Hand-over after the visit to a small specialist maker of light robot arms and humanoid upper bodies, sold through dealers.

They need a robot joint actuator module for wrists, necks and grippers: motor, reduction, position sensing and drive electronics in one barrel that bolts between two links. Dealers swap joints whole. They may also open the rear to check plugs, and that must not upset the position reading.

- Output: 3 N m continuous at 100 rpm, and 12 N m for up to 2 s. The usual load is 3 kg, 100 mm from the centre of the output face, with the link pointing any way.
- Endless turning both ways. The output angle must be known at power-up without a homing move. Lost motion at the output: 10 arcminutes at most.
- Supply 24 to 72 V. The ratings apply at 72 V, with 216 W at most. Control is by CAN FD. Supply and bus must carry on to one more joint.
- At most 52 mm across, 75 mm long and 420 g.
- The fixed link is metal. It has a 39 H7 recess and twelve M2 screws on a 42 mm circle, and seats 3 mm behind the output face.
- The moving link has six M3 screws and two opposed 3 mm dowels, all on a 16 mm circle.
- Indoors, dry, some dust. No grease may reach the outside or the electronics.
- The robot parks itself before power is cut, so the load may sink afterwards.

Volume is 1,000 a year. It is a premium product: accuracy and low weight come before cost, though the price must still leave the dealer a margin.

We would make it ourselves, as a precision turning and milling shop with a small press and an assembly bench. We have no form grinder, and the press takes no sheet thinner than 0.35 mm.

---

## Torque, speed and the 216 W ceiling

The load needs 3 kg × 9.81 × 0.1 m = 2.9 N m, so the continuous rating just holds it level. At 100 rpm that is 3 × 10.5 = 31 W. The peak is harder: 12 N m at full speed would be 126 W at the output before any loss. I treat it as a low-speed duty for starting and catching loads. With the link pointing forward, the load tilts the output instead.

## Why one cycloidal stage

A motor that fits this barrel gives about 0.17 N m continuously from 12.25 mm of iron. Direct drive would need 3 / 0.17 = 17.6 times that, or 216 mm. Growing the body from 45 to 52 mm gains (52/45)² = 1.34, which still leaves about 160 mm.

At 25:1 the rotor turns at 2,500 rpm. A single planetary stage of that ratio needs a ring 24 times its sun. A 40 mm ring leaves a 1.7 mm sun, too small for a hollow shaft. Two stages would add length and a second set of tooth gaps.

A cycloidal stage does it with 25 lobes on 26 pins. The pins are 2 mm across on a 33 mm circle, spaced 4 mm apart. At 50:1, 51 pins would stand 2.03 mm apart and leave almost no metal between them.

I also consider putting the gear inside the motor. In a 52 mm barrel the stator, magnets and walls leave about 23 mm, so a pin circle near 19 mm and pins 2.3 mm apart. The lands would be 0.3 mm thick. Gear and motor therefore stand in line: cap to station 19, barrel to 47.5, gear housing to 64, output face at 68.

## Two thin discs and their rollers

Each disc takes half the torque. Its drive torque at peak is 12 / 25 / 2 = 0.24 N m, on a throw of 0.45 mm: 533 N. With the ring pins' radial push I estimate 750 N. Two discs on opposed throws cancel most of this on the shaft, where one disc would load it with the whole force.

Between throw and disc there is 1.5 mm radially, too little for a ball bearing with rings. Fourteen 1.5 mm rollers run directly on the 9 mm throw and in the disc's bore. That bore cannot grow much, as only 1.5 mm of disc separates it from the output pins' holes.

Six 3 mm pins with 4 mm sleeves take the turn to the flange. They are held at both ends, by the flange and by a rear carrier screwed to it through three tie posts.

We have no form grinder, so the discs are hardened first and the lobes hard-milled to size. Ring pins, sleeves and rollers are then picked in grades of 0.002 mm. That costs assembly time, but it sets the play. The sleeves' 0.006 mm at a 10 mm radius is 2.1 arcminutes, and the whole train is drawn at about 5.

## Where the loads leave

The pin ring is cut into the gear housing, and the fixed link bolts to that housing through the front ring. The peak reaction is 12 / 0.021 = 571 N at the bolt circle, or 48 N for each M2 screw. The four screws that tie on the barrel see only the motor's 0.66 N m, about 32 N in all. If the moving link's screws slipped, the two output dowels would take 12 / 0.016 = 750 N each.

A crossed roller bearing, 25 × 36 × 5, carries the flange, and a 25 × 32 × 4 ball bearing steadies the carrier 12.5 mm behind it. The forward-pointing load acts 110 mm ahead of the main bearing: 29.4 × 0.11 = 3.2 N m, or about 260 N at the carrier bearing.

Housing, flange and carrier are 42CrMo4, because hardened pins bear in them and the bearing fits must survive warmth. Twelve pockets take about 25 g out of the housing. Barrel, cap, plate and front ring are aluminium.

## Motor

Twelve slots, fourteen poles, a 38 mm stator and a 22.6 mm bore. The magnetic gap is 0.3 mm, of which the magnets' sleeve leaves 0.21 mm clear. I estimate 0.17 N m at 1.2 A and 0.66 N m at 5 A. The output needs 3 / 25 = 0.12 and 12 / 25 = 0.48 N m, so both ratings hold down to a gear efficiency of 73%. I expect about 80% with a moly grease.

Copper heat is 1.5 × 1.2² × 4.7 ohms = 10 W at rated torque, which the metal link must take. At peak it is 1.5 × 5² × 4.7 = 176 W, which warms the 20.8 g of copper by about 44 K in 2 s. The laminations are 0.35 mm, our press's limit; thinner sheet would lose less at speed.

## Two angles read on one board

A sensor at the output face would need its own board and wires past the gears. Instead a 2 mm rod runs from the flange through the hollow shaft and carries a disc magnet to the rear. Around it a fourteen-pole ring magnet turns with the rotor. One board reads both: the disc gives the output's absolute angle, the ring the motor's phase. No wire crosses the turning joint.

The rear plate carries the rotor's rear bearing and both boards, and has its own dowel and four screws. The cap can come off without moving a sensor.

## Supply, heat and leads

The driver board's transistors press through a thermal pad on a pedestal in the cap. Two parallel four-pole sockets carry supply and CAN FD in and on; their 6.5 A contacts cover two joints at 3 A. Three phase leads and two thermistor leads pass through a slot in the rear plate to a keyed plug.

## Bar for the bodies, a die for the laminations

At 1,000 a year the round bodies are turned and milled from bar. Castings would need every seat cut anyway. Of the metal parts only the laminations, 35,000 a year, pay for a die. The shaft is turned, case hardened and ground. Bearings, pins, sleeves, magnets, seals and connectors are bought.

## Building and opening it

The gear set is stacked in view on the flange, which is warmed so that the shaft's front bearing drops in. It then slides into the housing from the front, and the lock ring clamps it. Play and turning torque are tested here, before the motor goes on. The front ring follows with its seal. The shaft's own thread draws the rotor on, so no bearing takes the press force. Barrel, disc magnet, rear plate, ring magnet, boards and cap follow from the rear.

## Check against the brief

- **Size:** met, 47 × 68 mm of the 52 × 75 allowed.
- **Mass:** I specify 343 g, but the pieces add up to about 375 g. That is within 420 g and 9% over my own figure; to be weighed, and the 343 g corrected.
- **3 N m at 100 rpm:** to be tested, with the housing on its metal link. The 3 kg load alone takes 2.94 N m of it, so almost nothing is left for the moving link's own weight. Whether the 3 kg includes it is to be asked.
- **12 N m for 2 s:** to be tested, and only at low speed, which the buyer must confirm. After 176 W of copper heat, 40 W remains: 40 / 0.66 = 61 rad/s at the rotor, or 23 rpm at the output. That holds only at the start: the warming copper takes 206 W after 2 s, and all 216 W if it starts 15 K warmer. All this is at 5 A. With the 80% gear efficiency I expect, about 4.5 A and 145 W of copper heat are enough, which leaves room for a start after rated duty. If the test still shows a miss, the stack must grow; 7 mm of length is free.
- **216 W at most:** the controller limits the supply to 3 A, and 72 × 3 = 216 W; to be tested.
- **24 V:** it runs, but the winding's resistance limits the peak to roughly 8 N m, and speed falls well below 100 rpm. To be tested.
- **Tilting load:** to be tested; the main bearing is made to order.
- **Lost motion:** met for free play, by sorting; about 5 arcminutes drawn of the 10 allowed, and a joint over 8 is rebuilt. Flex under load comes on top and is to be tested.
- **Endless turning, angle at power-up:** met by the module itself. It has no slip ring, so a cable led on past the output would limit the turns. If the buyer's next joint sits there, a slip ring must be added.
- **Both link faces:** met: 68 − 65 = 3 mm from seat to output face, with pilot, screws and dowels as asked. The output stands only 0.8 mm proud of the fixed boss, so the moving link must be flat there.
- **CAN FD and onward supply:** provided, but two joints at full current put 6 A through 6.5 A contacts; their warming is to be tested.
- **Opening the rear:** met with the cap off; a changed encoder board needs calibration, and so does loosening the three board screws, which hold both boards.
- **Dust and grease:** lip seal, O-ring, sealed bearings, a close bush round the rod and foam gaskets; to be tested, with no sealing class claimed. The shaft's front bearing is only shielded, so grease can reach the bush's 0.03 mm of play; a sealed one must replace it.
- **Power off:** there is no brake, as the brief allows.
- **Cost:** not costed, so the dealer's margin is still open. Sorting parts and hard-milling lobes are the expensive habits here.

design.py (build123d, millimetres) builds the pieces and their assembly, and ends with product, the parts list, where each made piece names the folder of its shop programs. Its other words: bodies: what moves as one, the first standing still; joins: how the copies of a body hold; joints: a tree, each at 0 in the pose drawn; flexible: thin and springy; couples: gears, screws, belts and cables; cables: drawn only; order: each copy with the way it comes from, and how far; show: about six seconds of the product at work; stands: false if it is held, hung or bolted down; mounted: what a wall, door or bench holds; part_of: the larger machine; in_place: wound, tied or threaded where it sits; yearly: how many are made in a year; spec: the ratings, loads, sizes and flows of such a product; drives: what moves each axis; tools: tool points with their payload; tolerances: datums, sizes and fits that matter, by piece. Part 1 of 2:

FILE: design.py
"""Joint actuator: torque motor, 25:1 cycloidal reducer, two encoders and driver in one barrel.

Every piece is built on the Z axis, with +Z toward the output. A station (..._AT) is a distance from the rear face.
An outline runs through points (diameter, z); a third figure is a chamfer there, or a radius if it is negative.
"""
import math

from build123d import *


# ---------------------------------------------------------------- outside
LENGTH = 68
COLLAR_D = 47
BODY_D = 45
BARREL_AT, HOUSING_AT, RING_AT = 19, 47.5, 64
COLLAR_L, COLLAR_BLEND = 6.5, 1
EDGE = 0.2                                   # broken edges and seams
LEAD = 0.3                                   # lead-in of seats and spigots
SLIP = 0.05                                  # play of the cap on its spigot
REGISTER = 0.01                              # play of the spigots and the seat that line up the rotor's rear bearing
PRESS = 0.02                                 # interference of a press fit
GRIP = 0.01                                  # of a pin, and of a seat on a small bearing that nothing clamps
BOND = 0.04                                  # room for adhesive in a round seat

# Fixed face: twelve M2 threads, one in each rib between two pockets
MOUNT_N, MOUNT_PCD, MOUNT_ANGLE = 12, 42, 15
POCKET_L, POCKET_W, POCKET_DEPTH = 11.5, 7.5, 3.3
POCKET_AT = 56.5
POCKET_CORNER, POCKET_FLOOR_R, POCKET_BEVEL = 2, 1, 0.7
RIM_T = 1
PILOT_D, PILOT_H = 39, 0.8
BOSS_D, BOSS_TOP_D, BOSS_H, BOSS_BLEND = 34, 30.4, 1.4, 1
BOSS_BORE = 26
RING_SEAT_D, RING_SPIGOT_L = 37.2, 1.7       # the front ring's seat in the gear housing
PRY_ANGLES, PRY_R, PRY_W, PRY_DEPTH = (30, 210), 20.5, 4, 0.4    # slots for levering the front ring off

# Output face: six M3 threads and two dowel holes on one circle
OUTPUT_D, OUTPUT_BEVEL = 22, 0.5
OUTPUT_N, OUTPUT_PCD = 6, 16
OUTPUT_ANGLE = 15                            # where the dowel holes stand
DOWEL_D = 3
OUTPUT_THREAD_L, DOWEL_DEPTH = 5, 4

# Rear cap: eight screws in notches of its rim
CAP_BEVEL = 1.6
CAP_SCREW_N, CAP_SCREW_PCD, CAP_SCREW_ANGLE = 8, 42, 7.5
NOTCH_W, NOTCH_DEPTH, NOTCH_FLARE = 4.6, 3, 20
CAP_SCREW_L = 20

# ---------------------------------------------------------------- threads, ISO metric
M1_6, M1_6_PITCH, M1_6_CORE, M1_6_CLEAR, M1_6_HEAD = 1.6, 0.35, 1.25, 1.8, 3
M2, M2_PITCH, M2_CORE, M2_CLEAR, M2_HEAD = 2, 0.4, 1.6, 2.2, 3.8
M3, M3_PITCH, M3_CORE = 3, 0.5, 2.5
FINE_PITCH = 0.5                             # of the ring nut, the lock ring and the magnet holder
M2_THREAD_L = 4.6
RUN_OUT = 2                                  # pitches drilled past a blind thread
DRILL_POINT = 140
REAM_STOCK, REAM_SHORT = 0.2, 0.6            # a reamed hole is drilled so much smaller and deeper

# ---------------------------------------------------------------- bearings: bore, outside, width, inner ring's outside, outer ring's bore
MAIN_BEARING = (25, 36, 5, 30, 31)           # crossed roller
CARRIER_BEARING = (25, 32, 4, 27.2, 30.2)    # 6705-2RS
MIDDLE_BEARING = (8, 14, 4, 9.4, 12.2)       # MR148-2RS
END_BEARING = (6, 12, 4, 8, 10.4)            # MR126-ZZ
SEAL_D, SEAL_W, SEAL_GAP = 28, 4, 0.4        # shaft seal 22 x 28 x 4, clear of the ring nut
ORING_BORE, ORING_CORD = 35, 1

# ---------------------------------------------------------------- cycloidal reducer
# Ring pins, sleeves and rollers come in grades of 0.002, and are picked to suit the gauged housing, discs and shaft. The middle grades are drawn:
# they leave 5 minutes of play at the output, and a joint with over 8 is built again
RATIO = 25                                   # lobes on a disc; the ring has one pin more
GROOVE_D, RING_PIN_L, RING_PCD = 2, 7.8, 33  # for DIN 5402 needle rollers, which are sorted from 0 to 0.010 under size
GROOVE_PLAY = 0.004                          # the drawn grade is so much under size, and turns in its groove
GROOVE_DRILL = 1.9
LAND_D, TIP_D = 32.6, 31.6                   # the lands reach past the pins' middles and hold them in; the lobes' idle tips are cut back to clear
LAND_FIT = "H7"                              # the lobes pass the lands by 0.05, so these are bored with the seats and tried with a plug gauge
THROW = 0.45
FLANK_PLAY, ROOT_PLAY = 0.001, 0.005         # taken off where a lobe drives, and so much more toward root and tip
GEARS_AT = 47.8                              # the rear carrier's face
DISC_T, SPACER_T, END_PLAY = 3, 0.5, 0.1
CAM_D, ROLLER_D, ROLLER_L, ROLLER_N = 9, 1.5, 2.4, 14
ROLLER_PLAY = 0.004
HOLE_N, PIN_PCD = 9, 20                      # holes in a disc: every third passes a tie post, the others take an output pin
PIN_D, PIN_L = 3, 16
PIN_OVER = 0.005                             # the middle of ISO 8734's band m6
SLEEVE_D, SLEEVE_PLAY, HOLE_PLAY = 4, 0.004, 0.002    # play on its pin, and in the discs
TIE_POST_D, TIE_POST_HOLE = 3, 4.3           # the posts hold flange and carrier apart
CARRIER_SCREW_L, CARRIER_SINK_D, CARRIER_SINK, CARRIER_THREAD_L = 12, 3.2, 2.2, 3.2
SPACER_D, SPACER_PLAY = 29, 0.3
TIMING_D, TIMING_R, TIMING_ANGLE = 1.5, 13, 40    # marks how a disc goes in
SHIM_T, FRONT_SHIM_D, REAR_SHIM_D = 0.3, 10, 11
SHOULDER_D, SHOULDER_T = 29, 1               # of the flange, behind the main bearing
NUT_T, NUT_D = 1.8, 29.6                     # M25 x 0.5
LOCK_D, LOCK_BORE, LOCK_T = 37, 31.6, 1.6    # M37 x 0.5
LOCK_TRAVEL, LOCK_RUN_OUT = 0.4, 0.8         # its thread goes on past the bearing's face
NUT_SLOT_N, NUT_SLOT_W, NUT_SLOT_DEPTH = 4, 2.5, 1
RELIEF_W, RELIEF_DEPTH = 1, 0.4
FLANGE_WELL = 3.5                            # hollow behind the output face
CARRIER_T = 5
SPIGOT_D, LIP_T = 37, 0.8                    # the gear housing's spigot in the barrel
ORING_GROOVE_D, ORING_GROOVE_W, ORING_GROOVE_Z = 35.4, 1.4, 1.5
TIE_N, TIE_PCD, TIE_ANGLE, TIE_L = 4, 41.5, 75, 30    # screws through the barrel into the gear housing
TIE_SEAT_W, TIE_SEAT_DEPTH, TIE_THREAD_L = 4, 4, 6    # the heads lie beyond the rear plate's pilot

RING_PIN_N, RING_PIN_D = RATIO + 1, GROOVE_D - GROOVE_PLAY
HOLE_ANGLE = -90 / RATIO                     # the holes' line of symmetry lies a quarter of a lobe from a root
DISC_BORE = CAM_D + 2 * ROLLER_D + ROLLER_PLAY
DISC_HOLE = SLEEVE_D + 2 * THROW + HOLE_PLAY
DISC_PACK = 2 * DISC_T + SPACER_T
REAR_DISC_AT = GEARS_AT + END_PLAY
FRONT_DISC_AT = REAR_DISC_AT + DISC_T + SPACER_T
FLANGE_AT = REAR_DISC_AT + DISC_PACK + END_PLAY
MAIN_AT = FLANGE_AT + SHOULDER_T
NUT_AT = MAIN_AT + MAIN_BEARING[2]
CARRIER_AT = GEARS_AT - CARRIER_T
GROOVE_AT = MAIN_AT - RING_PIN_L - 2 * END_PLAY
CARRIER_BEARING_AT = GROOVE_AT - CARRIER_BEARING[2]
SPIGOT_AT = CARRIER_BEARING_AT - LIP_T
FRONT_BEARING_AT = REAR_DISC_AT + DISC_PACK + SHIM_T
MIDDLE_BEARING_AT = REAR_DISC_AT - SHIM_T - END_PLAY - MIDDLE_BEARING[2]
SEAL_AT = NUT_AT + NUT_T + SEAL_GAP

# ---------------------------------------------------------------- motor: 12 slots, 14 poles, 90 turns a tooth in star
STATOR_D, STATOR_BORE, STATOR_AT = 38, 22.6, 27
LAMINATION_T, LAMINATION_N = 0.35, 35
SLOT_N, YOKE, TOOTH_W, TOOTH_TIP, SLOT_MOUTH, SLOT_CORNER = 12, 1.6, 2.8, 0.8, 2, 0.3
KEY_D, KEY_H, KEY_PLAY = 5, 0.8, 0.05        # a groove low in the barrel, in which a nose of each lamination takes the torque
INSULATOR_T, INSULATOR_D = 0.5, 36.8
COIL_R = (12.5, 16.6)                        # where a coil begins and ends on its tooth
COIL_SIDE = (1.7, 2.5)                       # its thickness there
LINK_R, LINK_W = 16.4, 0.9                   # the wires that join the coils, laced into a ring
POLE_N, MAGNET_T, MAGNET_ARC, AIR_GAP = 14, 1.5, 24, 0.3
BAND_T = 0.08                                # the sleeve round the magnets
HUB_BORE, HUB_CUP_D, HUB_CUP_L, HUB_BOSS_D = 7, 16.2, 11.5, 10
HUB_LIP_D, HUB_LIP_T = 20.5, 0.8             # the magnets are bonded against it
SHAFT_AT, SHAFT_BORE, SHAFT_NECK_D, SHAFT_COLLAR_D = 23, 3, 6.8, 11
SHAFT_THREAD_L, SHAFT_RELIEF_W, SHAFT_RELIEF_D = 2.3, 0.8, 5.3    # M6 x 0.5: draws the rotor on, then takes the magnet holder
REAR_BEARING_AT = 26
WAVE_D, WAVE_BORE, WAVE_T, WAVE_N, WAVE_TURNS = 11.6, 9.6, 0.2, 3, 3
WAVE_GAP, WAVE_FREE, WAVE_RATE = 2.4, 4.3, 7  # 13 N as fitted, and 6 to 20 N if the gap is 1 off

STACK_L = LAMINATION_N * LAMINATION_T
ROTOR_D = STATOR_BORE - 2 * AIR_GAP
HUB_D = ROTOR_D - 2 * MAGNET_T
HUB_L = MIDDLE_BEARING_AT - 2 * END_PLAY - STATOR_AT
KEY_Y = -(STATOR_D - KEY_D) / 2 - KEY_H
COIL_HEAD = INSULATOR_T + COIL_SIDE[1] * 0.75
WINDING_AT = STATOR_AT - COIL_HEAD

# ---------------------------------------------------------------- rear plate, encoders, boards and cap
PLATE_FLANGE_T, PLATE_PILOT_L = 1.5, 2
PLATE_DISH_D, PLATE_DISH_DEPTH = 25, 2
PLATE_WELL_D, PLATE_WELL_DEPTH, PLATE_WALL = 20, 4.6, 1.3    # room for the encoder magnets
PLATE_HUB_D, PLATE_BORE = 14.6, 9.6
PLATE_SCREW_N, PLATE_SCREW_PCD, PLATE_SCREW_ANGLE = 4, 41, 30    # their heads stand in the cap's scallops
PLATE_SCREW_L, PLATE_THREAD_L = 5, 4.2
CLOCK_D, CLOCK_L, CLOCK_R, CLOCK_ANGLE = 2, 10, 20.8, 16    # a dowel that clocks the plate, and lets the cap go on one way only
CLOCK_DEPTH, CLOCK_PLATE_HOLE, CLOCK_CAP_HOLE = 3.5, 2.1, 2.4
POST_D, POST_H, POST_R, POST_ANGLES = 4.5, 1, 15.3, (90, 218, 322)    # uneven, so that the boards fit one way only
LEAD_SLOT_Y, LEAD_SLOT_L, LEAD_SLOT_W = -15.8, 14, 2.4    # the motor plug passes through it
MAGNET_AT, MAGNET_H = 18.5, 2                # both encoder magnets, 1 from their sensors
RING_MAGNET_D, RING_MAGNET_BORE, DISC_MAGNET_D = 18, 12, 4    # the ring has the motor's 14 poles, which cancel on the axis
RING_MAGNET_PLAY = 0.1                       # room for the warm holder to grow inside the brittle ring; it stays free of adhesive
HOLDER_FLANGE_D, HOLDER_FLANGE_T, CUP_D, CUP_L = 14.5, 0.8, 5, 3.8    # the cup passes through holder and bearing
HOLDER_BORE, HOLDER_THREAD_L, HOLDER_SLOT_W, HOLDER_SLOT_DEPTH = 6.4, 3.4, 1.5, 1
ROD_D, ROD_END_AT = 2, 65.8
ROD_TIP_D, ROD_TIP_L, CUP_BORE = 1.5, 1.6, 1.55    # the cup stops on the shoulder behind the tip
BUSH_D, BUSH_L, BUSH_PLAY = 3.5, 3, 0.03     # guides the rod's free end, and keeps grease from the boards
BOARD_D, DRIVER_T, ENCODER_T = 37, 1.6, 1.2
BOARD_GAP, BOARD_SPACER_D, BOARD_SCREW_L = 4, 4, 10
BOARD_NOTCH_Y, BOARD_NOTCH_W, BOARD_NOTCH_R = -13.8, 13, 1     # lets the motor leads pass
SOCKET_X, SOCKET_PITCH = 13, 2.5             # Molex Nano-Fit 105310, 2 x 2
SOCKET_W, SOCKET_H, SOCKET_LATCH = 6, 9.4, 2.9
SOCKET_HOLE, SOCKET_PEG, SOCKET_PEG_Y = 1.2, 1.3, -2.59
WINDOW_PLAY, WINDOW_CORNER = 0.4, 1.1
LATCH_W = 5.2
GASKET_T, GASKET_W, GASKET_GRIP = 2, 2, 0.3  # a collar that stretches over a socket and keeps dust from its window
MOTOR_SOCKET_Y, MOTOR_PITCH = -7.2, 2        # Molex Pico-Lock 205338, 6 poles
MOTOR_SOCKET_SIZE, MOTOR_PLUG_SIZE = (16, 7.6, 2), (12.6, 6.4, 1.5)
STACK_XY, STACK_SIZE = (0, -9.5), (7.2, 3.8) # Hirose DF12, 20 poles
BRIDGE_Y, BRIDGE_SIZE, BRIDGE_CORNER = 3.2, (14, 8), 1    # the six MOSFETs, and the cap's pedestal over them
MOSFET_H, PAD_T, PAD_SQUEEZE = 1, 2, 0.5
CAP_BORE, CAP_FLOOR_D, CAP_FLOOR_T, CAP_LEDGE_Z, CAP_WALL = 38, 35.5, 1.2, 4, 1.3
SCALLOP_W, SCALLOP_ARC = 6, 16               # thin the cap's wall between its screws
CAP_SEAM = 0.1                               # the cap seats on the rear plate, clear of the barrel

PLATE_AT = BARREL_AT - PLATE_FLANGE_T
ENCODER_AT = PLATE_AT - POST_H - ENCODER_T
DRIVER_AT = ENCODER_AT - BOARD_GAP - DRIVER_T
PEDESTAL_Z = DRIVER_AT - MOSFET_H - PAD_T + PAD_SQUEEZE
ROD_AT = MAGNET_AT + CUP_L - ROD_TIP_L


# ---------------------------------------------------------------- helpers
def polar(r, angle):
    return r * math.cos(math.radians(angle)), r * math.sin(math.radians(angle))


def circle_of(pcd, count, first=0):
    return [polar(pcd / 2, first + 360 * k / count) for k in range(count)]


def worked_out(outline):
    """The outline as (radius, z, arc) with its corners cut; arc is the radius that leads to the point, + counterclockwise."""
    points = [Vector(p[0] / 2, p[1]) for p in outline]
    path = []
    for k, (here, given) in enumerate(zip(points, outline)):
        if len(given) == 2:
            path.append((here.X, here.Y, 0))
            continue
        back, on = (points[k - 1] - here).normalized(), (points[(k + 1) % len(points)] - here).normalized()
        size = given[2] if given[2] > 0 else -given[2] / math.tan(math.acos(back.dot(on)) / 2)
        arc = 0 if given[2] > 0 else math.copysign(given[2], on.cross(back).Z)
        a, b = here + back * size, here + on * size
        path += [(a.X, a.Y, 0), (b.X, b.Y, arc)]
    return path


def half_section(outline):
    """The face that is revolved about Z."""
    path = worked_out(outline)
    with BuildSketch(Plane.XZ) as sketch:
        with BuildLine():
            for a, b in zip(path, path[1:] + path[:1]):
                RadiusArc(a[:2], b[:2], -b[2]) if b[2] else Line(a[:2], b[:2])
        make_face()
    return sketch.sketch


def point_of(d, angle=DRILL_POINT):
    return d / 2 / math.tan(math.radians(angle / 2))


def drilled(d, depth):
    """A blind hole, going down from z = 0, with the drill's point below."""
    with BuildPart(mode=Mode.PRIVATE) as hole:
        revolve(half_section([(0, 0), (0, -depth - point_of(d)), (d, -depth), (d, 0)]), Axis.Z)
    return hole.part


def blind_hole(d, depth, core, past):
    """A tapped or reamed hole, with the drilled hole running on past it."""
    with BuildPart(mode=Mode.PRIVATE) as hole:
        revolve(half_section([(0, 0), (0, -depth - past - point_of(core)), (core, -depth - past), (core, -depth), (d, -depth), (d, 0)]), Axis.Z)
    return hole.part


def tapped(d, pitch, depth):
    return blind_hole(d, depth, d - pitch, RUN_OUT * pitch)


def reamed(d, depth):
    return blind_hole(d, depth, round(d - REAM_STOCK, 1), REAM_SHORT)


def from_behind(z):
    """The work plane of a face that looks to the rear; x stays, so y is mirrored."""
    return Plane((0, 0, z), x_dir=(1, 0, 0), z_dir=(0, 0, -1))


def mirrored(points):
    """The same places on a plane that is seen from behind."""
    return [(x, -y) for x, y in points]


def turned(outline):
    with BuildPart() as piece:
        revolve(half_section(outline), Axis.Z)
    return piece.part


def tube(bore, d, length):
    with BuildPart() as piece:
        with BuildSketch():
            Circle(d / 2)
            Circle(bore / 2, mode=Mode.SUBTRACT)
        extrude(amount=length)
    return piece.part


def dowel(d, length, end):
    return turned([(0, 0), (d, 0, end), (d, length, end), (0, length)])


def bush(bore, d, length, inner_end, outer_end):
    return turned([(bore, 0, inner_end), (d, 0, outer_end), (d, length, outer_end), (bore, length, inner_end)])


POSTS = [polar(POST_R, a) for a in POST_ANGLES]
CAP_SCREWS = circle_of(CAP_SCREW_PCD, CAP_SCREW_N, CAP_SCREW_ANGLE)
TIES = circle_of(TIE_PCD, TIE_N, TIE_ANGLE)
MOUNTS = circle_of(MOUNT_PCD, MOUNT_N, MOUNT_ANGLE)
PLATE_SCREWS = circle_of(PLATE_SCREW_PCD, PLATE_SCREW_N, PLATE_SCREW_ANGLE)
CLOCK = polar(CLOCK_R, CLOCK_ANGLE)

# ---------------------------------------------------------------- housing
CAP_L = BARREL_AT - CAP_SEAM
CAP_OUTLINE = [(0, 0), (COLLAR_D, 0, CAP_BEVEL), (COLLAR_D, CAP_L, EDGE), (BODY_D, CAP_L, LEAD), (BODY_D, PLATE_AT),
               (CAP_BORE, PLATE_AT, LEAD), (CAP_BORE, PEDESTAL_Z), (0, PEDESTAL_Z)]
CLOCK_AT = BARREL_AT + CLOCK_DEPTH - CLOCK_L
CLOCK_CAP_DEPTH = PLATE_AT - CLOCK_AT + REAM_SHORT
WINDOWS = [(side * SOCKET_X, -SOCKET_LATCH / 2) for side in (1, -1)]
WINDOW_SIZE = (SOCKET_W + 2 * WINDOW_PLAY, SOCKET_W + SOCKET_LATCH + 2 * WINDOW_PLAY)


def notch_outline():
    """One screw notch on the X axis: round behind the screw, flaring to the rim."""
    x, y = polar(NOTCH_W / 2, 90 + NOTCH_FLARE)
    far_x, far_y = polar(NOTCH_W, NOTCH_FLARE)
    with BuildSketch(mode=Mode.PRIVATE) as notch:
        with Locations((CAP_SCREW_PCD / 2, 0)):
            Circle(NOTCH_W / 2)
            Polygon((x, -y), (x + far_x, -y - far_y), (x + far_x, y + far_y), (x, y), align=None)
    return notch.sketch


def make_rear_cap():
    notch, clock_hole = notch_outline(), drilled(CLOCK_CAP_HOLE, CLOCK_CAP_DEPTH)
    with BuildPart() as cap:
        revolve(half_section(CAP_OUTLINE), Axis.Z)
        with BuildSketch(Plane.XY.offset(CAP_LEDGE_Z)):  # ledge and scallops
            Circle(CAP_BORE / 2)
            for k in range(CAP_SCREW_N):
                middle = CAP_SCREW_ANGLE + (k + 0.5) * 360 / CAP_SCREW_N
                SlotArc(Edge.make_circle(COLLAR_D / 2 - CAP_WALL - SCALLOP_W / 2, Plane.XY, middle - SCALLOP_ARC / 2, middle + SCALLOP_ARC / 2), SCALLOP_W)
        extrude(amount=CAP_L, mode=Mode.SUBTRACT)
        with BuildSketch(Plane.XY.offset(CAP_FLOOR_T)):  # floor
            Circle(CAP_FLOOR_D / 2)
        extrude(amount=CAP_L, mode=Mode.SUBTRACT)
        with BuildSketch(Plane.XY.offset(CAP_FLOOR_T)):  # pedestal that cools the MOSFETs
            with Locations((0, BRIDGE_Y)):
                RectangleRounded(*BRIDGE_SIZE, BRIDGE_CORNER)
        extrude(amount=PEDESTAL_Z - CAP_FLOOR_T)
        with BuildSketch():  # windows for the two bus sockets
            with Locations(*WINDOWS):
                RectangleRounded(*WINDOW_SIZE, WINDOW_CORNER)
        extrude(amount=CAP_LEDGE_Z, mode=Mode.SUBTRACT)
        with BuildSketch():
            with PolarLocations(0, CAP_SCREW_N, CAP_SCREW_ANGLE):
                add(notch)
        extrude(amount=NOTCH_DEPTH, mode=Mode.SUBTRACT)
        with Locations(*CAP_SCREWS):
            Hole(M2_CLEAR / 2)
        with Locations((*CLOCK, PLATE_AT)):
            add(clock_hole, mode=Mode.SUBTRACT)
    return cap.part


BARREL_L = HOUSING_AT - BARREL_AT
STATOR_SEAT_L = STATOR_AT + STACK_L - BARREL_AT
COLLAR_FOOT_Z = COLLAR_L + (COLLAR_D - BODY_D) / 2
BARREL_OUTLINE = [(STATOR_D, 0, LEAD), (COLLAR_D, 0, EDGE), (COLLAR_D, COLLAR_L, -COLLAR_BLEND), (BODY_D, COLLAR_FOOT_Z, -COLLAR_BLEND),
                  (BODY_D, BARREL_L, EDGE), (SPIGOT_D + 2 * LEAD, BARREL_L), (SPIGOT_D, BARREL_L - 3 * LEAD),
                  (SPIGOT_D, STATOR_SEAT_L), (STATOR_D, STATOR_SEAT_L)]


def make_motor_barrel():
    thread, plate_thread, clock_hole = tapped(M2, M2_PITCH, M2_THREAD_L), tapped(M1_6, M1_6_PITCH, PLATE_THREAD_L), reamed(CLOCK_D, CLOCK_DEPTH)
    with BuildPart() as barrel:
        revolve(half_section(BARREL_OUTLINE), Axis.Z)
        with BuildSketch(), Locations((0, KEY_Y)):  # the stator's keyway
            Circle(KEY_D / 2)
        extrude(amount=STATOR_SEAT_L, mode=Mode.SUBTRACT)
        with BuildSketch():  # seats of the tie screws, open to the bore
            with PolarLocations(TIE_PCD / 2 - TIE_SEAT_W / 2, TIE_N, TIE_ANGLE):
                SlotCenterToCenter(TIE_SEAT_W, TIE_SEAT_W)
        extrude(amount=TIE_SEAT_DEPTH, mode=Mode.SUBTRACT)
        with Locations(*TIES):
            Hole(M2_CLEAR / 2)
        with Locations(from_behind(0)):
            with Locations(*mirrored(CAP_SCREWS)):
                add(thread, mode=Mode.SUBTRACT)
            with Locations(*mirrored(PLATE_SCREWS)):
                add(plate_thread, mode=Mode.SUBTRACT)
            with Locations(*mirrored([CLOCK])):
                add(clock_hole, mode=Mode.SUBTRACT)
    return barrel.part


HOUSING_L = RING_AT - HOUSING_AT  # z = 0 is the face that the barrel seats on
SPIGOT_Z, CARRIER_Z, GROOVE_Z, MAIN_Z = (s - HOUSING_AT for s in (SPIGOT_AT, CARRIER_BEARING_AT, GROOVE_AT, MAIN_AT))
ORING_Z = SPIGOT_Z + ORING_GROOVE_Z
RING_SEAT_Z, LOCK_THREAD_Z = HOUSING_L - RING_SPIGOT_L - END_PLAY, NUT_AT - LOCK_TRAVEL - HOUSING_AT
LOCK_CORE, LOCK_CORE_Z = LOCK_D - FINE_PITCH, LOCK_THREAD_Z - LOCK_RUN_OUT
HOUSING_SPIGOT_D, CARRIER_SEAT_D = SPIGOT_D - REGISTER, CARRIER_BEARING[1] - GRIP
HOUSING_OUTLINE = [(CARRIER_BEARING[4], SPIGOT_Z), (HOUSING_SPIGOT_D, SPIGOT_Z, LEAD),
                   (HOUSING_SPIGOT_D, ORING_Z), (ORING_GROOVE_D, ORING_Z), (ORING_GROOVE_D, ORING_Z + ORING_GROOVE_W), (HOUSING_SPIGOT_D, ORING_Z + ORING_GROOVE_W),
                   (HOUSING_SPIGOT_D, 0), (BODY_D, 0, EDGE), (BODY_D, HOUSING_L),
                   (RING_SEAT_D, HOUSING_L, EDGE), (RING_SEAT_D, RING_SEAT_Z), (LOCK_D, RING_SEAT_Z), (LOCK_D, LOCK_THREAD_Z), (LOCK_CORE, LOCK_THREAD_Z), (LOCK_CORE, LOCK_CORE_Z),
                   (MAIN_BEARING[1], LOCK_CORE_Z - FINE_PITCH / 2), (MAIN_BEARING[1], MAIN_Z), (LAND_D, MAIN_Z), (LAND_D, GROOVE_Z),
                   (CARRIER_SEAT_D, GROOVE_Z - LEAD), (CARRIER_SEAT_D, CARRIER_Z), (CARRIER_BEARING[4], CARRIER_Z)]
RING_PINS = circle_of(RING_PCD, RING_PIN_N, OUTPUT_ANGLE)


def pocket_cutter():
    """One pocket, going down from z = 0, with its rounded floor and bevelled rim."""
    with BuildPart(mode=Mode.PRIVATE) as pocket:
        with BuildSketch():
            RectangleRounded(POCKET_L, POCKET_W, POCKET_CORNER)
        extrude(amount=-POCKET_DEPTH)
        fillet(pocket.faces().sort_by(Axis.Z)[0].edges(), POCKET_FLOOR_R)
        with BuildSketch(Plane.XY.offset(-POCKET_BEVEL)):
            RectangleRounded(POCKET_L, POCKET_W, POCKET_CORNER)
        extrude(amount=2 * POCKET_BEVEL, taper=-45)
    return pocket.part


def make_gear_housing():
    pocket, thread, tie_thread = pocket_cutter(), tapped(M2, M2_PITCH, M2_THREAD_L), tapped(M2, M2_PITCH, TIE_THREAD_L)
    with BuildPart() as housing:
        revolve(half_section(HOUSING_OUTLINE), Axis.Z)
        with BuildSketch(Plane.XY.offset(GROOVE_Z)):  # grooves of the ring pins
            with Locations(*RING_PINS):
                Circle(GROOVE_D / 2)
        extrude(amount=MAIN_Z - GROOVE_Z, mode=Mode.SUBTRACT)
        with BuildSketch(Plane.XY.offset(GROOVE_Z)):  # the drill runs on past the reamer
            with Locations(*RING_PINS):
                Circle(GROOVE_DRILL / 2)
        extrude(amount=-REAM_SHORT, mode=Mode.SUBTRACT)
        with PolarLocations(BODY_D / 2, MOUNT_N), Locations(Pos(0, 0, POCKET_AT - HOUSING_AT) * Rot(0, 90, 0)):
            add(pocket, mode=Mode.SUBTRACT)
        with BuildSketch(Plane.XY.offset(HOUSING_L)):
            for angle in PRY_ANGLES:
                with Locations(polar(PRY_R + PRY_W, angle)):
                    SlotOverall(2 * PRY_W, PRY_W, rotation=angle)
        extrude(amount=-PRY_DEPTH, mode=Mode.SUBTRACT)
        with Locations((0, 0, HOUSING_L)), Locations(*MOUNTS):
            add(thread, mode=Mode.SUBTRACT)
        with Locations(from_behind(0)), Locations(*mirrored(TIES)):
            add(tie_thread, mode=Mode.SUBTRACT)
    return housing.part


RING_H = RIM_T + PILOT_H + BOSS_H  # z = 0 is the face that seats on the gear housing
RING_SPIGOT_D, RING_SPIGOT_Z, SEAL_Z = RING_SEAT_D + 2 * PRESS, -RING_SPIGOT_L, SEAL_AT - RING_AT
RING_BORE = MAIN_BEARING[4] + 1
RING_OUTLINE = [(RING_BORE, RING_SPIGOT_Z), (RING_SPIGOT_D, RING_SPIGOT_Z, LEAD), (RING_SPIGOT_D, 0),
                (BODY_D, 0), (BODY_D, RIM_T, EDGE / 2), (PILOT_D, RIM_T), (PILOT_D, RIM_T + PILOT_H, EDGE / 2),
                (BOSS_D, RIM_T + PILOT_H, -BOSS_BLEND), (BOSS_TOP_D, RING_H, -BOSS_BLEND), (BOSS_BORE, RING_H, LEAD),
                (BOSS_BORE, SEAL_Z + SEAL_W), (SEAL_D, SEAL_Z + SEAL_W), (SEAL_D, SEAL_Z, LEAD), (RING_BORE, SEAL_Z)]


def make_front_ring():
    """Holds the seal and centres the host's link. It stands clear of the lock ring, so that the mounting screws clamp its rim flat on the housing."""
    with BuildPart() as ring:
        revolve(half_section(RING_OUTLINE), Axis.Z)
        with Locations(*MOUNTS):
            Hole(M2_CLEAR / 2)
    return ring.part


LOCK_OUTLINE = [(LOCK_BORE, 0), (LOCK_D, 0, EDGE), (LOCK_D, LOCK_T), (LOCK_BORE, LOCK_T)]


def make_lock_ring():
    """Clamps the main bearing's outer ring, whatever its width, and is set with thread lock"""
    with BuildPart() as ring:
        revolve(half_section(LOCK_OUTLINE), Axis.Z)
        with BuildSketch():
            with PolarLocations(LOCK_BORE / 2 + NUT_SLOT_DEPTH - NUT_SLOT_W / 2, NUT_SLOT_N):
                Circle(NUT_SLOT_W / 2)
        extrude(amount=LOCK_T, mode=Mode.SUBTRACT)
    return ring.part


PLATE_T = PLATE_FLANGE_T + PLATE_PILOT_L  # z = 0 is the face that the cap seats on
PLATE_L = REAR_BEARING_AT + END_BEARING[2] - PLATE_AT
WAVE_Z = REAR_BEARING_AT - WAVE_GAP - PLATE_AT
REAR_SEAT_D = END_BEARING[1] + REGISTER  # the bearing slides, greased, under the wave spring's push
PLATE_PILOT_D = STATOR_D - REGISTER
PLATE_OUTLINE = [(PLATE_DISH_D, 0), (BODY_D - SLIP, 0, EDGE), (BODY_D - SLIP, PLATE_FLANGE_T), (PLATE_PILOT_D, PLATE_FLANGE_T),
                 (PLATE_PILOT_D, PLATE_T, LEAD), (PLATE_WELL_D + 2 * PLATE_WALL, PLATE_T), (PLATE_WELL_D + 2 * PLATE_WALL, PLATE_WELL_DEPTH + PLATE_WALL, EDGE),
                 (PLATE_HUB_D, PLATE_WELL_DEPTH + PLATE_WALL), (PLATE_HUB_D, PLATE_L, EDGE), (REAR_SEAT_D, PLATE_L, LEAD), (REAR_SEAT_D, WAVE_Z),
                 (PLATE_BORE, WAVE_Z), (PLATE_BORE, PLATE_WELL_DEPTH), (PLATE_WELL_D, PLATE_WELL_DEPTH), (PLATE_WELL_D, PLATE_DISH_DEPTH), (PLATE_DISH_D, PLATE_DISH_DEPTH)]
PLATE_NOTCH_W = M2_CLEAR + EDGE


def make_rear_plate():
    """Carries the rear bearing and both boards. Its own screws and a dowel hold it, so the encoders keep their zero with the cap off"""
    with BuildPart() as plate:
        revolve(half_section(PLATE_OUTLINE), Axis.Z)
        with BuildSketch():
            with Locations(*POSTS):
                Circle(POST_D / 2)
        extrude(amount=-POST_H)
        with BuildSketch():
            with PolarLocations((CAP_SCREW_PCD + PLATE_NOTCH_W) / 2, CAP_SCREW_N, CAP_SCREW_ANGLE):
                SlotCenterToCenter(PLATE_NOTCH_W, PLATE_NOTCH_W)
            with Locations((0, LEAD_SLOT_Y)):
                SlotOverall(LEAD_SLOT_L, LEAD_SLOT_W)
        extrude(amount=PLATE_T, mode=Mode.SUBTRACT)
        with Locations(*POSTS):
            Hole(M2 / 2)
        with Locations(*PLATE_SCREWS):
            Hole(M1_6_CLEAR / 2)
        with Locations(CLOCK):
            Hole(CLOCK_PLATE_HOLE / 2)
    return plate.part


# ---------------------------------------------------------------- reducer
FLANGE_L = LENGTH - FLANGE_AT
NUT_Z = NUT_AT - FLANGE_AT
FRONT_SEAT_L = FRONT_BEARING_AT + END_BEARING[2] - FLANGE_AT
FRONT_RELIEF_Z = FRONT_SEAT_L + FLANGE_WELL
FRONT_SEAT_D = END_BEARING[1] - GRIP
FLANGE_OUTLINE = [(FRONT_SEAT_D, 0, LEAD), (SHOULDER_D, 0, EDGE), (SHOULDER_D, SHOULDER_T), (MAIN_BEARING[0], SHOULDER_T),
                  (MAIN_BEARING[0], NUT_Z - RELIEF_W), (MAIN_BEARING[0] - 2 * RELIEF_DEPTH, NUT_Z - RELIEF_W), (MAIN_BEARING[0] - 2 * RELIEF_DEPTH, NUT_Z),
                  (MAIN_BEARING[0], NUT_Z), (MAIN_BEARING[0], NUT_Z + NUT_T, EDGE), (OUTPUT_D, NUT_Z + NUT_T), (OUTPUT_D, FLANGE_L, OUTPUT_BEVEL), (0, FLANGE_L),
                  (0, FRONT_RELIEF_Z), (END_BEARING[4], FRONT_RELIEF_Z), (END_BEARING[4], FRONT_SEAT_L), (FRONT_SEAT_D, FRONT_SEAT_L)]
DISC_HOLES = circle_of(PIN_PCD, HOLE_N, HOLE_ANGLE + 180)
TIE_POSTS = DISC_HOLES[::3]
PINS = [place for place in DISC_HOLES if place not in TIE_POSTS]
OUTPUT_HOLES = circle_of(OUTPUT_PCD, OUTPUT_N, 180 / OUTPUT_N)
DOWEL_HOLES = circle_of(OUTPUT_PCD, 2)
PIN_DEPTH = CARRIER_AT + PIN_L - FLANGE_AT
ROD_HOLE, ROD_DEPTH = ROD_D + BOND / 2, ROD_END_AT - FLANGE_AT - FRONT_RELIEF_Z


def make_output_flange():
    thread, dowel_hole = tapped(M3, M3_PITCH, OUTPUT_THREAD_L), reamed(DOWEL_D, DOWEL_DEPTH)
    pin_hole, rod_hole = reamed(PIN_D - GRIP, PIN_DEPTH), reamed(ROD_HOLE, ROD_DEPTH)
    post_thread = tapped(M1_6, M1_6_PITCH, CARRIER_THREAD_L)
    with BuildPart() as flange:
        revolve(half_section(FLANGE_OUTLINE), Axis.Z)
        with Locations((0, 0, FLANGE_L)):
            with Locations(*OUTPUT_HOLES):
                add(thread, mode=Mode.SUBTRACT)
            with Locations(*DOWEL_HOLES):
                add(dowel_hole, mode=Mode.SUBTRACT)
                CounterSinkHole(DOWEL_D / 2, DOWEL_D / 2 + LEAD, DOWEL_DEPTH, 90)
        with Locations(from_behind(0)):
            with Locations(*mirrored(PINS)):
                add(pin_hole, mode=Mode.SUBTRACT)
            with Locations(*mirrored(TIE_POSTS)):
                add(post_thread, mode=Mode.SUBTRACT)
        with Locations(from_behind(FRONT_RELIEF_Z)):
            add(rod_hole, mode=Mode.SUBTRACT)
    return flange.part


NUT_OUTLINE = [(MAIN_BEARING[0], 0), (NUT_D, 0, EDGE), (NUT_D, NUT_T), (MAIN_BEARING[0], NUT_T)]


def make_ring_nut():
    """Clamps the main bearing's inner ring, and is set with thread lock"""
    with BuildPart() as nut:
        revolve(half_section(NUT_OUTLINE), Axis.Z)
        with BuildSketch():
            with PolarLocations(NUT_D / 2 - NUT_SLOT_DEPTH + NUT_SLOT_W / 2, NUT_SLOT_N):
                Circle(NUT_SLOT_W / 2)
        extrude(amount=NUT_T, mode=Mode.SUBTRACT)
    return nut.part


MIDDLE_SEAT_D, MIDDLE_SEAT_Z = MIDDLE_BEARING[1] - GRIP, MIDDLE_BEARING_AT - CARRIER_AT
CARRIER_OUTLINE = [(MIDDLE_BEARING[4], 0), (CARRIER_BEARING[0], 0, LEAD), (CARRIER_BEARING[0], CARRIER_T, EDGE), (MIDDLE_SEAT_D, CARRIER_T, LEAD),
                   (MIDDLE_SEAT_D, MIDDLE_SEAT_Z), (MIDDLE_BEARING[4], MIDDLE_SEAT_Z)]


def make_rear_carrier():
    """Located by the output pins, and screwed to the flange through three tie posts; steel, so that both bearings keep their fits when warm"""
    with BuildPart() as carrier:
        revolve(half_section(CARRIER_OUTLINE), Axis.Z)
        with Locations((0, 0, CARRIER_T)), Locations(*PINS):
            CounterSinkHole(PIN_D / 2, PIN_D / 2 + LEAD, counter_sink_angle=90)
        with Locations(from_behind(0)), Locations(*mirrored(TIE_POSTS)):
            CounterBoreHole(M1_6_CLEAR / 2, CARRIER_SINK_D / 2, CARRIER_SINK)
    return carrier.part


TIE_POST_L = FLANGE_AT - GEARS_AT
TIE_POST_OUTLINE = [(M1_6_CLEAR, 0), (TIE_POST_D, 0, EDGE / 2), (TIE_POST_D, TIE_POST_L, EDGE / 2), (M1_6_CLEAR, TIE_POST_L)]


def make_tie_post():
    """Its length sets the end play of discs and sleeves"""
    with BuildPart() as post:
        revolve(half_section(TIE_POST_OUTLINE), Axis.Z)
    return post.part


TIMING_HOLE = polar(TIMING_R, HOLE_ANGLE + TIMING_ANGLE)


def lobe_point(lobes, off=0.0):
    """The flank so many lobes round from the root on the X axis, or a point 'off' outside it."""
    t = 2 * math.pi * lobes / RATIO
    pin = complex(math.cos(t), math.sin(t)) * RING_PCD / 2
    orbit = complex(math.cos(RING_PIN_N * t), math.sin(RING_PIN_N * t))
    normal = pin - RING_PIN_N * THROW * orbit
    normal /= abs(normal)
    relief = FLANK_PLAY + ROOT_PLAY * (normal / orbit).real ** 2
    point = pin - THROW * orbit - normal * (RING_PIN_D / 2 + relief - off)
    return point.real, point.imag


FLANK_END = min((k / 2000 for k in range(1000)), key=lambda lobes: abs(math.hypot(*lobe_point(lobes)) - TIP_D / 2))


def gap_points(lobe, steps=20):
    """The gap round one root, from the tip before it to the tip after it."""
    return [lobe_point(lobe + FLANK_END * k * (steps + abs(k)) / (2 * steps ** 2)) for k in range(-steps, steps + 1)]


def make_cycloid_disc():
    """Both discs are alike; the second goes in turned over, which sets its lobes half a pitch on."""
    gaps = [gap_points(lobe) for lobe in range(RATIO)]
    with BuildPart() as disc:
        with BuildSketch():
            with BuildLine():
                for gap, following in zip(gaps, gaps[1:] + gaps[:1]):
                    Spline(*gap)
                    RadiusArc(gap[-1], following[0], -math.hypot(*gap[-1]))
            make_face()
        extrude(amount=DISC_T)
        Hole(DISC_BORE / 2)
        with Locations(*PINS):
            Hole(DISC_HOLE / 2)
        chamfer(disc.faces().filter_by(Plane.XY).edges(), EDGE)
        with Locations(*TIE_POSTS):
            Hole(TIE_POST_HOLE / 2)
        with Locations(TIMING_HOLE):
            Hole(TIMING_D / 2)
    return disc.part


SPACER_BORE = PIN_PCD + SLEEVE_D + 2 * SPACER_PLAY


def make_disc_spacer():
    return tube(SPACER_BORE, SPACER_D, SPACER_T)


SHAFT_L = FRONT_BEARING_AT + END_BEARING[2] - EDGE - SHAFT_AT
NECK_Z, HUB_SEAT_Z = REAR_BEARING_AT + END_BEARING[2] - SHAFT_AT, STATOR_AT + HUB_CUP_L - SHAFT_AT
JOURNAL_Z, REAR_CAM_Z, FRONT_CAM_Z = STATOR_AT + HUB_L - SHAFT_AT, REAR_DISC_AT - SHAFT_AT, FRONT_DISC_AT - SHAFT_AT
CAM_END_Z, SHAFT_RELIEF_Z = FRONT_CAM_Z + DISC_T, SHAFT_THREAD_L + SHAFT_RELIEF_W
CAM_RAMP = LEAD * (SHAFT_COLLAR_D - CAM_D) / (2 * THROW)  # a cone that leads the rollers up each throw's high side
SHAFT_OUTLINE = [(0, 0), (END_BEARING[0], 0, LEAD), (END_BEARING[0], SHAFT_THREAD_L), (SHAFT_RELIEF_D, SHAFT_THREAD_L), (SHAFT_RELIEF_D, SHAFT_RELIEF_Z), (END_BEARING[0], SHAFT_RELIEF_Z),
                 (END_BEARING[0], NECK_Z), (SHAFT_NECK_D, NECK_Z), (SHAFT_NECK_D, HUB_SEAT_Z - 2 * LEAD),
                 (HUB_BORE + PRESS, HUB_SEAT_Z), (HUB_BORE + PRESS, JOURNAL_Z - LEAD), (MIDDLE_BEARING[0], JOURNAL_Z + EDGE), (MIDDLE_BEARING[0], REAR_CAM_Z),
                 (CAM_D, REAR_CAM_Z), (SHAFT_COLLAR_D, REAR_CAM_Z + CAM_RAMP), (SHAFT_COLLAR_D, CAM_END_Z - CAM_RAMP), (CAM_D, CAM_END_Z),
                 (END_BEARING[0], CAM_END_Z), (END_BEARING[0], SHAFT_L, LEAD), (0, SHAFT_L)]
CAMS = [(-THROW, REAR_CAM_Z), (THROW, FRONT_CAM_Z)]


def make_eccentric_shaft():
    """Rotor shaft and both throws in one, hollow for the sensing rod. The rotor stops on the cone before the middle journal"""
    bush_seat = reamed(BUSH_D + BOND, BUSH_L)
    with BuildPart() as shaft:
        revolve(half_section(SHAFT_OUTLINE), Axis.Z)
        for x, z in CAMS:
            with BuildSketch(Plane.XY.offset(z)):
                Circle(SHAFT_COLLAR_D)
                with Locations((x, 0)):
                    Circle(CAM_D / 2, mode=Mode.SUBTRACT)
            extrude(amount=DISC_T, mode=Mode.SUBTRACT)
        Hole(SHAFT_BORE / 2)
        with Locations(from_behind(0)):
            add(bush_seat, mode=Mode.SUBTRACT)
    return shaft.part


def make_roller_set():
    """Rollers in a window cage; throw and disc bore are the raceways"""
    pitch_d = CAM_D + ROLLER_D
    with BuildPart() as rollers:
        with BuildSketch():
            Circle(pitch_d / 2 + ROLLER_D / 3)
            Circle(pitch_d / 2 - ROLLER_D / 3, mode=Mode.SUBTRACT)
        extrude(amount=(DISC_T - END_PLAY) / 2, both=True)
        with PolarLocations(pitch_d / 2, ROLLER_N):
            Cylinder(ROLLER_D / 2, ROLLER_L)
    return rollers.part


# ---------------------------------------------------------------- motor
def stator_outline(d):
    with BuildSketch(mode=Mode.PRIVATE) as sheet:
        Circle(STATOR_D / 2 - YOKE)
        Circle(STATOR_BORE / 2 + TOOTH_TIP, mode=Mode.SUBTRACT)
        with PolarLocations(STATOR_D / 4, SLOT_N):
            Rectangle(STATOR_D / 2, TOOTH_W, mode=Mode.SUBTRACT)
        fillet(sheet.vertices(), SLOT_CORNER)
        with PolarLocations(STATOR_BORE / 2 + TOOTH_TIP / 2, SLOT_N, 180 / SLOT_N):
            Rectangle(2 * TOOTH_TIP, SLOT_MOUTH)
        Circle(STATOR_BORE / 2)
    with BuildSketch(mode=Mode.PRIVATE) as iron:
        Circle(d / 2)
        add(sheet.sketch, mode=Mode.SUBTRACT)
    return iron.sketch


def make_lamination():
    with BuildPart() as lamination:
        with BuildSketch():
            with Locations((0, KEY_Y)):  # the nose that keys it
                Circle(KEY_D / 2 - KEY_PLAY)
            Circle(STATOR_D / 2 - YOKE / 2, mode=Mode.SUBTRACT)
            add(stator_outline(STATOR_D - BOND))
        extrude(amount=LAMINATION_T)
    return lamination.part


def make_end_insulator():
    with BuildPart() as insulator:
        extrude(stator_outline(INSULATOR_D), INSULATOR_T)
    return insulator.part


def make_winding():
    """Twelve tooth coils with their slot liners, and the ring of links at the rear; z = 0 is the stack's rear face"""
    window = STACK_L + 2 * INSULATOR_T
    with BuildPart(mode=Mode.PRIVATE) as coil:
        for r, side in zip(COIL_R, COIL_SIDE):
            with BuildSketch(Plane.YZ.offset(r)), Locations((0, STACK_L / 2)):
                RectangleRounded(TOOTH_W + 2 * side, STACK_L + 2 * COIL_HEAD, side)
        loft(ruled=True)
        with Locations((0, 0, STACK_L / 2)):
            Box(STATOR_D, TOOTH_W, window, mode=Mode.SUBTRACT)
    with BuildPart() as winding:
        with PolarLocations(0, SLOT_N):
            add(coil.part)
        with BuildSketch(Plane.XY.offset(-COIL_HEAD - EDGE)):
            Circle(LINK_R + LINK_W / 2)
            Circle(LINK_R - LINK_W, mode=Mode.SUBTRACT)
        extrude(amount=LINK_W)
    return winding.part


HUB_OUTLINE = [(HUB_CUP_D, 0), (HUB_D - BOND, 0, EDGE), (HUB_D - BOND, STACK_L), (HUB_LIP_D, STACK_L), (HUB_LIP_D, STACK_L + HUB_LIP_T, EDGE),
               (HUB_BOSS_D, STACK_L + HUB_LIP_T), (HUB_BOSS_D, HUB_L, LEAD), (HUB_BORE, HUB_L, LEAD), (HUB_BORE, HUB_CUP_L), (HUB_CUP_D, HUB_CUP_L)]


def make_rotor_hub():
    """Back iron of the magnets; the rear bearing nests in its cup"""
    with BuildPart() as hub:
        revolve(half_section(HUB_OUTLINE), Axis.Z)
    return hub.part


def make_rotor_magnet():
    with BuildPart() as magnet:
        revolve(half_section([(HUB_D, 0), (ROTOR_D, 0), (ROTOR_D, STACK_L - EDGE), (ROTOR_D - 2 * EDGE, STACK_L), (HUB_D + 2 * EDGE, STACK_L), (HUB_D, STACK_L - EDGE)]), Axis.Z, MAGNET_ARC)
    return magnet.part


def make_wave_spring():
    """Three turns, crest to crest; drawn a little longer than its gap, and WAVE_FREE long when free"""
    pitch, steps = (WAVE_GAP + EDGE) / WAVE_TURNS, 12
    rise, turn = (pitch - WAVE_T) / 2, 360 / WAVE_N
    with BuildPart(mode=Mode.PRIVATE) as wave:
        for k in range(steps + 1):
            with BuildSketch(Plane.XZ.rotated((0, 0, turn * k / steps))), Locations(((WAVE_D + WAVE_BORE) / 4, rise * math.cos(2 * math.pi * k / steps))):
                Rectangle((WAVE_D - WAVE_BORE) / 2, WAVE_T)
        loft()
    with BuildPart() as spring:
        for layer in range(WAVE_TURNS):
            with Locations((0, 0, (layer - (WAVE_TURNS - 1) / 2) * (pitch - PRESS))), PolarLocations(0, WAVE_N, layer * turn / 2):
                add(wave.part)
    return spring.part


# ---------------------------------------------------------------- encoders
HOLDER_L = REAR_BEARING_AT - MAGNET_AT
HOLDER_THREAD_Z = HOLDER_L - HOLDER_THREAD_L
HOLDER_SPIGOT_D = RING_MAGNET_BORE - RING_MAGNET_PLAY

HOLDER_OUTLINE = [(HOLDER_BORE, 0), (HOLDER_SPIGOT_D, 0, EDGE), (HOLDER_SPIGOT_D, MAGNET_H), (HOLDER_FLANGE_D, MAGNET_H),
                  (HOLDER_FLANGE_D, MAGNET_H + HOLDER_FLANGE_T, EDGE), (END_BEARING[3], MAGNET_H + HOLDER_FLANGE_T), (END_BEARING[3], HOLDER_L, EDGE),
                  (END_BEARING[0], HOLDER_L), (END_BEARING[0], HOLDER_THREAD_Z), (HOLDER_BORE, HOLDER_THREAD_Z)]
CUP_OUTLINE = [(DISC_MAGNET_D + BOND, 0), (CUP_D, 0, EDGE / 2), (CUP_D, CUP_L, EDGE), (CUP_BORE, CUP_L), (CUP_BORE, MAGNET_H), (DISC_MAGNET_D + BOND, MAGNET_H)]
ROD_L = ROD_END_AT - ROD_AT
ROD_OUTLINE = [(0, 0), (ROD_TIP_D, 0, LEAD), (ROD_TIP_D, ROD_TIP_L), (ROD_D, ROD_TIP_L), (ROD_D, ROD_L, EDGE), (0, ROD_L)]


def make_rotor_magnet_holder():
    """A nut that clamps the rear bearing on the shaft, set with thread lock; a forked driver takes its slot"""
    with BuildPart() as holder:
        revolve(half_section(HOLDER_OUTLINE), Axis.Z)
        with BuildSketch():
            Rectangle(HOLDER_FLANGE_D, HOLDER_SLOT_W)
        extrude(amount=HOLDER_SLOT_DEPTH, mode=Mode.SUBTRACT)
    return holder.part


def make_output_magnet_cup():
    with BuildPart() as cup:
        revolve(half_section(CUP_OUTLINE), Axis.Z)
    return cup.part


def make_sensing_rod():
    """Brings the flange's angle back through the hollow shaft"""
    with BuildPart() as rod:
        revolve(half_section(ROD_OUTLINE), Axis.Z)
    return rod.part


# ---------------------------------------------------------------- boards and connectors
SOCKETS = [(side * SOCKET_X, 0) for side in (1, -1)]


def board_outline():
    with BuildSketch(mode=Mode.PRIVATE) as outline:
        Circle(BOARD_D / 2)
        with Locations((0, BOARD_NOTCH_Y)):
            RectangleRounded(BOARD_NOTCH_W, BOARD_D / 2, BOARD_NOTCH_R, align=(Align.CENTER, Align.MAX), mode=Mode.SUBTRACT)
    return outline.sketch


def make_driver_board():
    with BuildPart() as board:
        extrude(board_outline(), DRIVER_T)
        with Locations(*POSTS):
            Hole(M2_CLEAR / 2)
        with Locations(*SOCKETS):
            with GridLocations(SOCKET_PITCH, SOCKET_PITCH, 2, 2):
                Hole(SOCKET_HOLE / 2)
            with Locations((0, SOCKET_PEG_Y)):
                Hole(SOCKET_PEG / 2)
    return board.part


def make_encoder_board():
    with BuildPart() as board:
        extrude(board_outline(), ENCODER_T)
        with Locations(*POSTS):
            Hole(M2_CLEAR / 2)
    return board.part


def make_thermal_pad():
    with BuildPart() as pad:
        with BuildSketch():
            RectangleRounded(*BRIDGE_SIZE, BRIDGE_CORNER)
        extrude(amount=PAD_T)
    return pad.part


def gasket_outlines():
    """Outside and opening about the right socket's middle, as corners; the outer side follows the cap's floor."""
    x, y, latch = SOCKET_W / 2 - GASKET_GRIP, SOCKET_W / 2 + SOCKET_LATCH - GASKET_GRIP, LATCH_W / 2 - GASKET_GRIP
    inner, top, bottom = -x - GASKET_W, x + GASKET_W, -y - GASKET_W
    rim = lambda y: (math.sqrt((CAP_FLOOR_D / 2 - END_PLAY) ** 2 - y * y) - SOCKET_X, y)
    return ([(inner, top), (inner, bottom), *[rim(y) for y in (bottom, -y, -x, 0, x, top)]],
            [(x, x), (-x, x), (-x, -x), (-latch, -x), (-latch, -y), (latch, -y), (latch, -x), (x, -x)])


def make_socket_gasket():
    """The left one goes in turned over"""
    outside, opening = gasket_outlines()
    with BuildPart() as gasket:
        with BuildSketch():
            Polygon(*outside, align=None)
            Polygon(*opening, align=None, mode=Mode.SUBTRACT)
        extrude(amount=GASKET_T)
    return gasket.part


def make_bus_socket():
    """Stands on z = 0 and opens toward -Z"""
    with BuildPart() as socket:
        with BuildSketch():
            Rectangle(SOCKET_W, SOCKET_W)
            with Locations((0, -(SOCKET_W + SOCKET_LATCH) / 2)):
                Rectangle(LATCH_W, SOCKET_LATCH)
        extrude(amount=-SOCKET_H)
        with BuildSketch(Plane.XY.offset(-SOCKET_H)):  # four cells and the latch's shroud
            with GridLocations(SOCKET_PITCH, SOCKET_PITCH, 2, 2):
                Rectangle(2, 2)
                Rectangle(0.6, 0.6, mode=Mode.SUBTRACT)
            with Locations((0, -(SOCKET_W + SOCKET_LATCH) / 2 + 0.3)):
                Rectangle(SOCKET_W - 2, SOCKET_LATCH - 0.6)
        extrude(amount=SOCKET_H - 2.5, mode=Mode.SUBTRACT)
        with BuildSketch():  # solder tails
            with GridLocations(SOCKET_PITCH, SOCKET_PITCH, 2, 2):
                Circle(SOCKET_HOLE / 2 - 0.1)
        extrude(amount=DRIVER_T + 0.8)
    return socket.part


PLUG_OUT = 1.4  # how far the motor plug stands out of its socket
PLUG_Y = MOTOR_SOCKET_Y - MOTOR_SOCKET_SIZE[1] / 2 - PLUG_OUT


def make_motor_socket():
    """Lies under z = 0 and opens toward -Y"""
    with BuildPart() as socket:
        Box(*MOTOR_SOCKET_SIZE, align=(Align.CENTER, Align.CENTER, Align.MAX))
        with Locations((0, PLUG_Y - MOTOR_SOCKET_Y, -MOTOR_SOCKET_SIZE[2] / 2)):
            length, depth, height = MOTOR_PLUG_SIZE
            Box(length - 2 * PRESS, depth, height - 2 * PRESS, align=(Align.CENTER, Align.MIN, Align.CENTER), mode=Mode.SUBTRACT)
    return socket.part


def make_motor_plug():
    with BuildPart() as plug:
        Box(*MOTOR_PLUG_SIZE, align=(Align.CENTER, Align.MIN, Align.CENTER))
    return plug.part


def make_stack_half(receptacle):
    """Either half of the connector between the boards; z = 0 is the driver board's front face"""
    (length, width), split = STACK_SIZE, BOARD_GAP - 2.2
    with BuildPart() as half:
        with BuildSketch(Plane.XY.offset(split if receptacle else 0)):
            Rectangle(length, width)
        extrude(amount=BOARD_GAP - split if receptacle else split)
        with BuildSketch(Plane.XY.offset(split)):
            Rectangle(length - 1.6, width - 1.8)
        extrude(amount=1.5, mode=Mode.SUBTRACT if receptacle else Mode.ADD)
    return half.part


# ---------------------------------------------------------------- standard parts
RACE_W, RACE_SAG, RACE_R = 1.4, 0.4, 1  # the groove that the balls run in


def race(d, width):
    return [(d, (width - RACE_W) / 2), (d - 2 * RACE_SAG, width / 2, -RACE_R), (d, (width + RACE_W) / 2)]


def make_inner_ring(bearing):
    bore, _, width, land, _ = bearing
    return turned([(bore, 0, EDGE), (land, 0), *race(land, width), (land, width), (bore, width, EDGE)])


def make_outer_ring(bearing):
    """With the balls, their cage and its sunk shields."""
    _, d, width, inner_land, land = bearing
    gap = inner_land + 0.1
    return turned([(land, 0), (d, 0, EDGE), (d, width, EDGE), (land, width), (land, width - LEAD), (gap, width - LEAD), *race(gap, width)[::-1], (gap, LEAD), (land, LEAD)])


def make_lip_seal():
    """The lip looks inward, to the grease."""
    return turned([(SEAL_D - 1.6, 0), (SEAL_D, 0), (SEAL_D, SEAL_W, LEAD), (OUTPUT_D + 0.6, SEAL_W), (OUTPUT_D + 0.6, 2), (OUTPUT_D - 0.1, 0.8),
                   (OUTPUT_D + 0.6, 0.3), (OUTPUT_D + 1.6, 0.5), (OUTPUT_D + 2, SEAL_W - 0.9), (SEAL_D - 1.6, SEAL_W - 0.9)])


def make_o_ring():
    with BuildPart() as ring:
        Torus((ORING_BORE + ORING_CORD) / 2, ORING_CORD / 2)
    return ring.part


def make_screw(length, d=M2, head=M2_HEAD):
    """ISO 4762; M1.6 and M2 take the same key."""
    with BuildPart() as screw:
        revolve(half_section([(0, -length), (d, -length, EDGE), (d, 0), (head, 0), (head, d, EDGE), (0, d)]), Axis.Z)
        with BuildSketch(Plane.XY.offset(d)):
            RegularPolygon(0.75, 6, major_radius=False)
        extrude(amount=-0.55 * d, mode=Mode.SUBTRACT)
    return screw.part


# ---------------------------------------------------------------- the joint lies level, with its output toward -y
MODULE = Pos(0, LENGTH / 2, COLLAR_D / 2) * Rot(90, 0, 0)
AXIS = [0, -1, 0]
LEAD_XS = [(k - 2.5) * MOTOR_PITCH for k in range(6)]
PHASE_XS, THERMISTOR_XS = LEAD_XS[:3], LEAD_XS[4:]
WIRE_D = 1.1  # AWG 22 with thin-wall PTFE, 250 V
THERMISTOR_SIZE = (MOTOR_PITCH + 1.2, 1.2, 0.6)
LINKS_AT = WINDING_AT - EDGE


def at(station, xy=(0, 0), turn=0):
    return MODULE * Pos(*xy, station) * Rot(0, 0, turn)


def geared(station, xy=(0, 0), turn=0):
    """A place in the gear set, which stands turned like the output."""
    return MODULE * Rot(0, 0, OUTPUT_ANGLE) * Pos(*xy, station) * Rot(0, 0, turn)


def world(place):
    return [round(v, 3) for v in place.position]


def make_thermistor():
    with BuildPart() as bead:
        with BuildSketch():
            SlotOverall(*THERMISTOR_SIZE[:2])
        extrude(amount=-THERMISTOR_SIZE[2])
    return bead.part


if __name__ == "__main__":
    disc, rollers, lamination, insulator, magnet = make_cycloid_disc(), make_roller_set(), make_lamination(), make_end_insulator(), make_rotor_magnet()
    ring_pin, output_pin = dowel(RING_PIN_D, RING_PIN_L, EDGE), dowel(PIN_D + PIN_OVER, PIN_L, LEAD)
    sleeve, board_spacer = bush(PIN_D + PIN_OVER + SLEEVE_PLAY, SLEEVE_D, DISC_PACK, EDGE / 2, EDGE), tube(M2_CLEAR, BOARD_SPACER_D, BOARD_GAP)
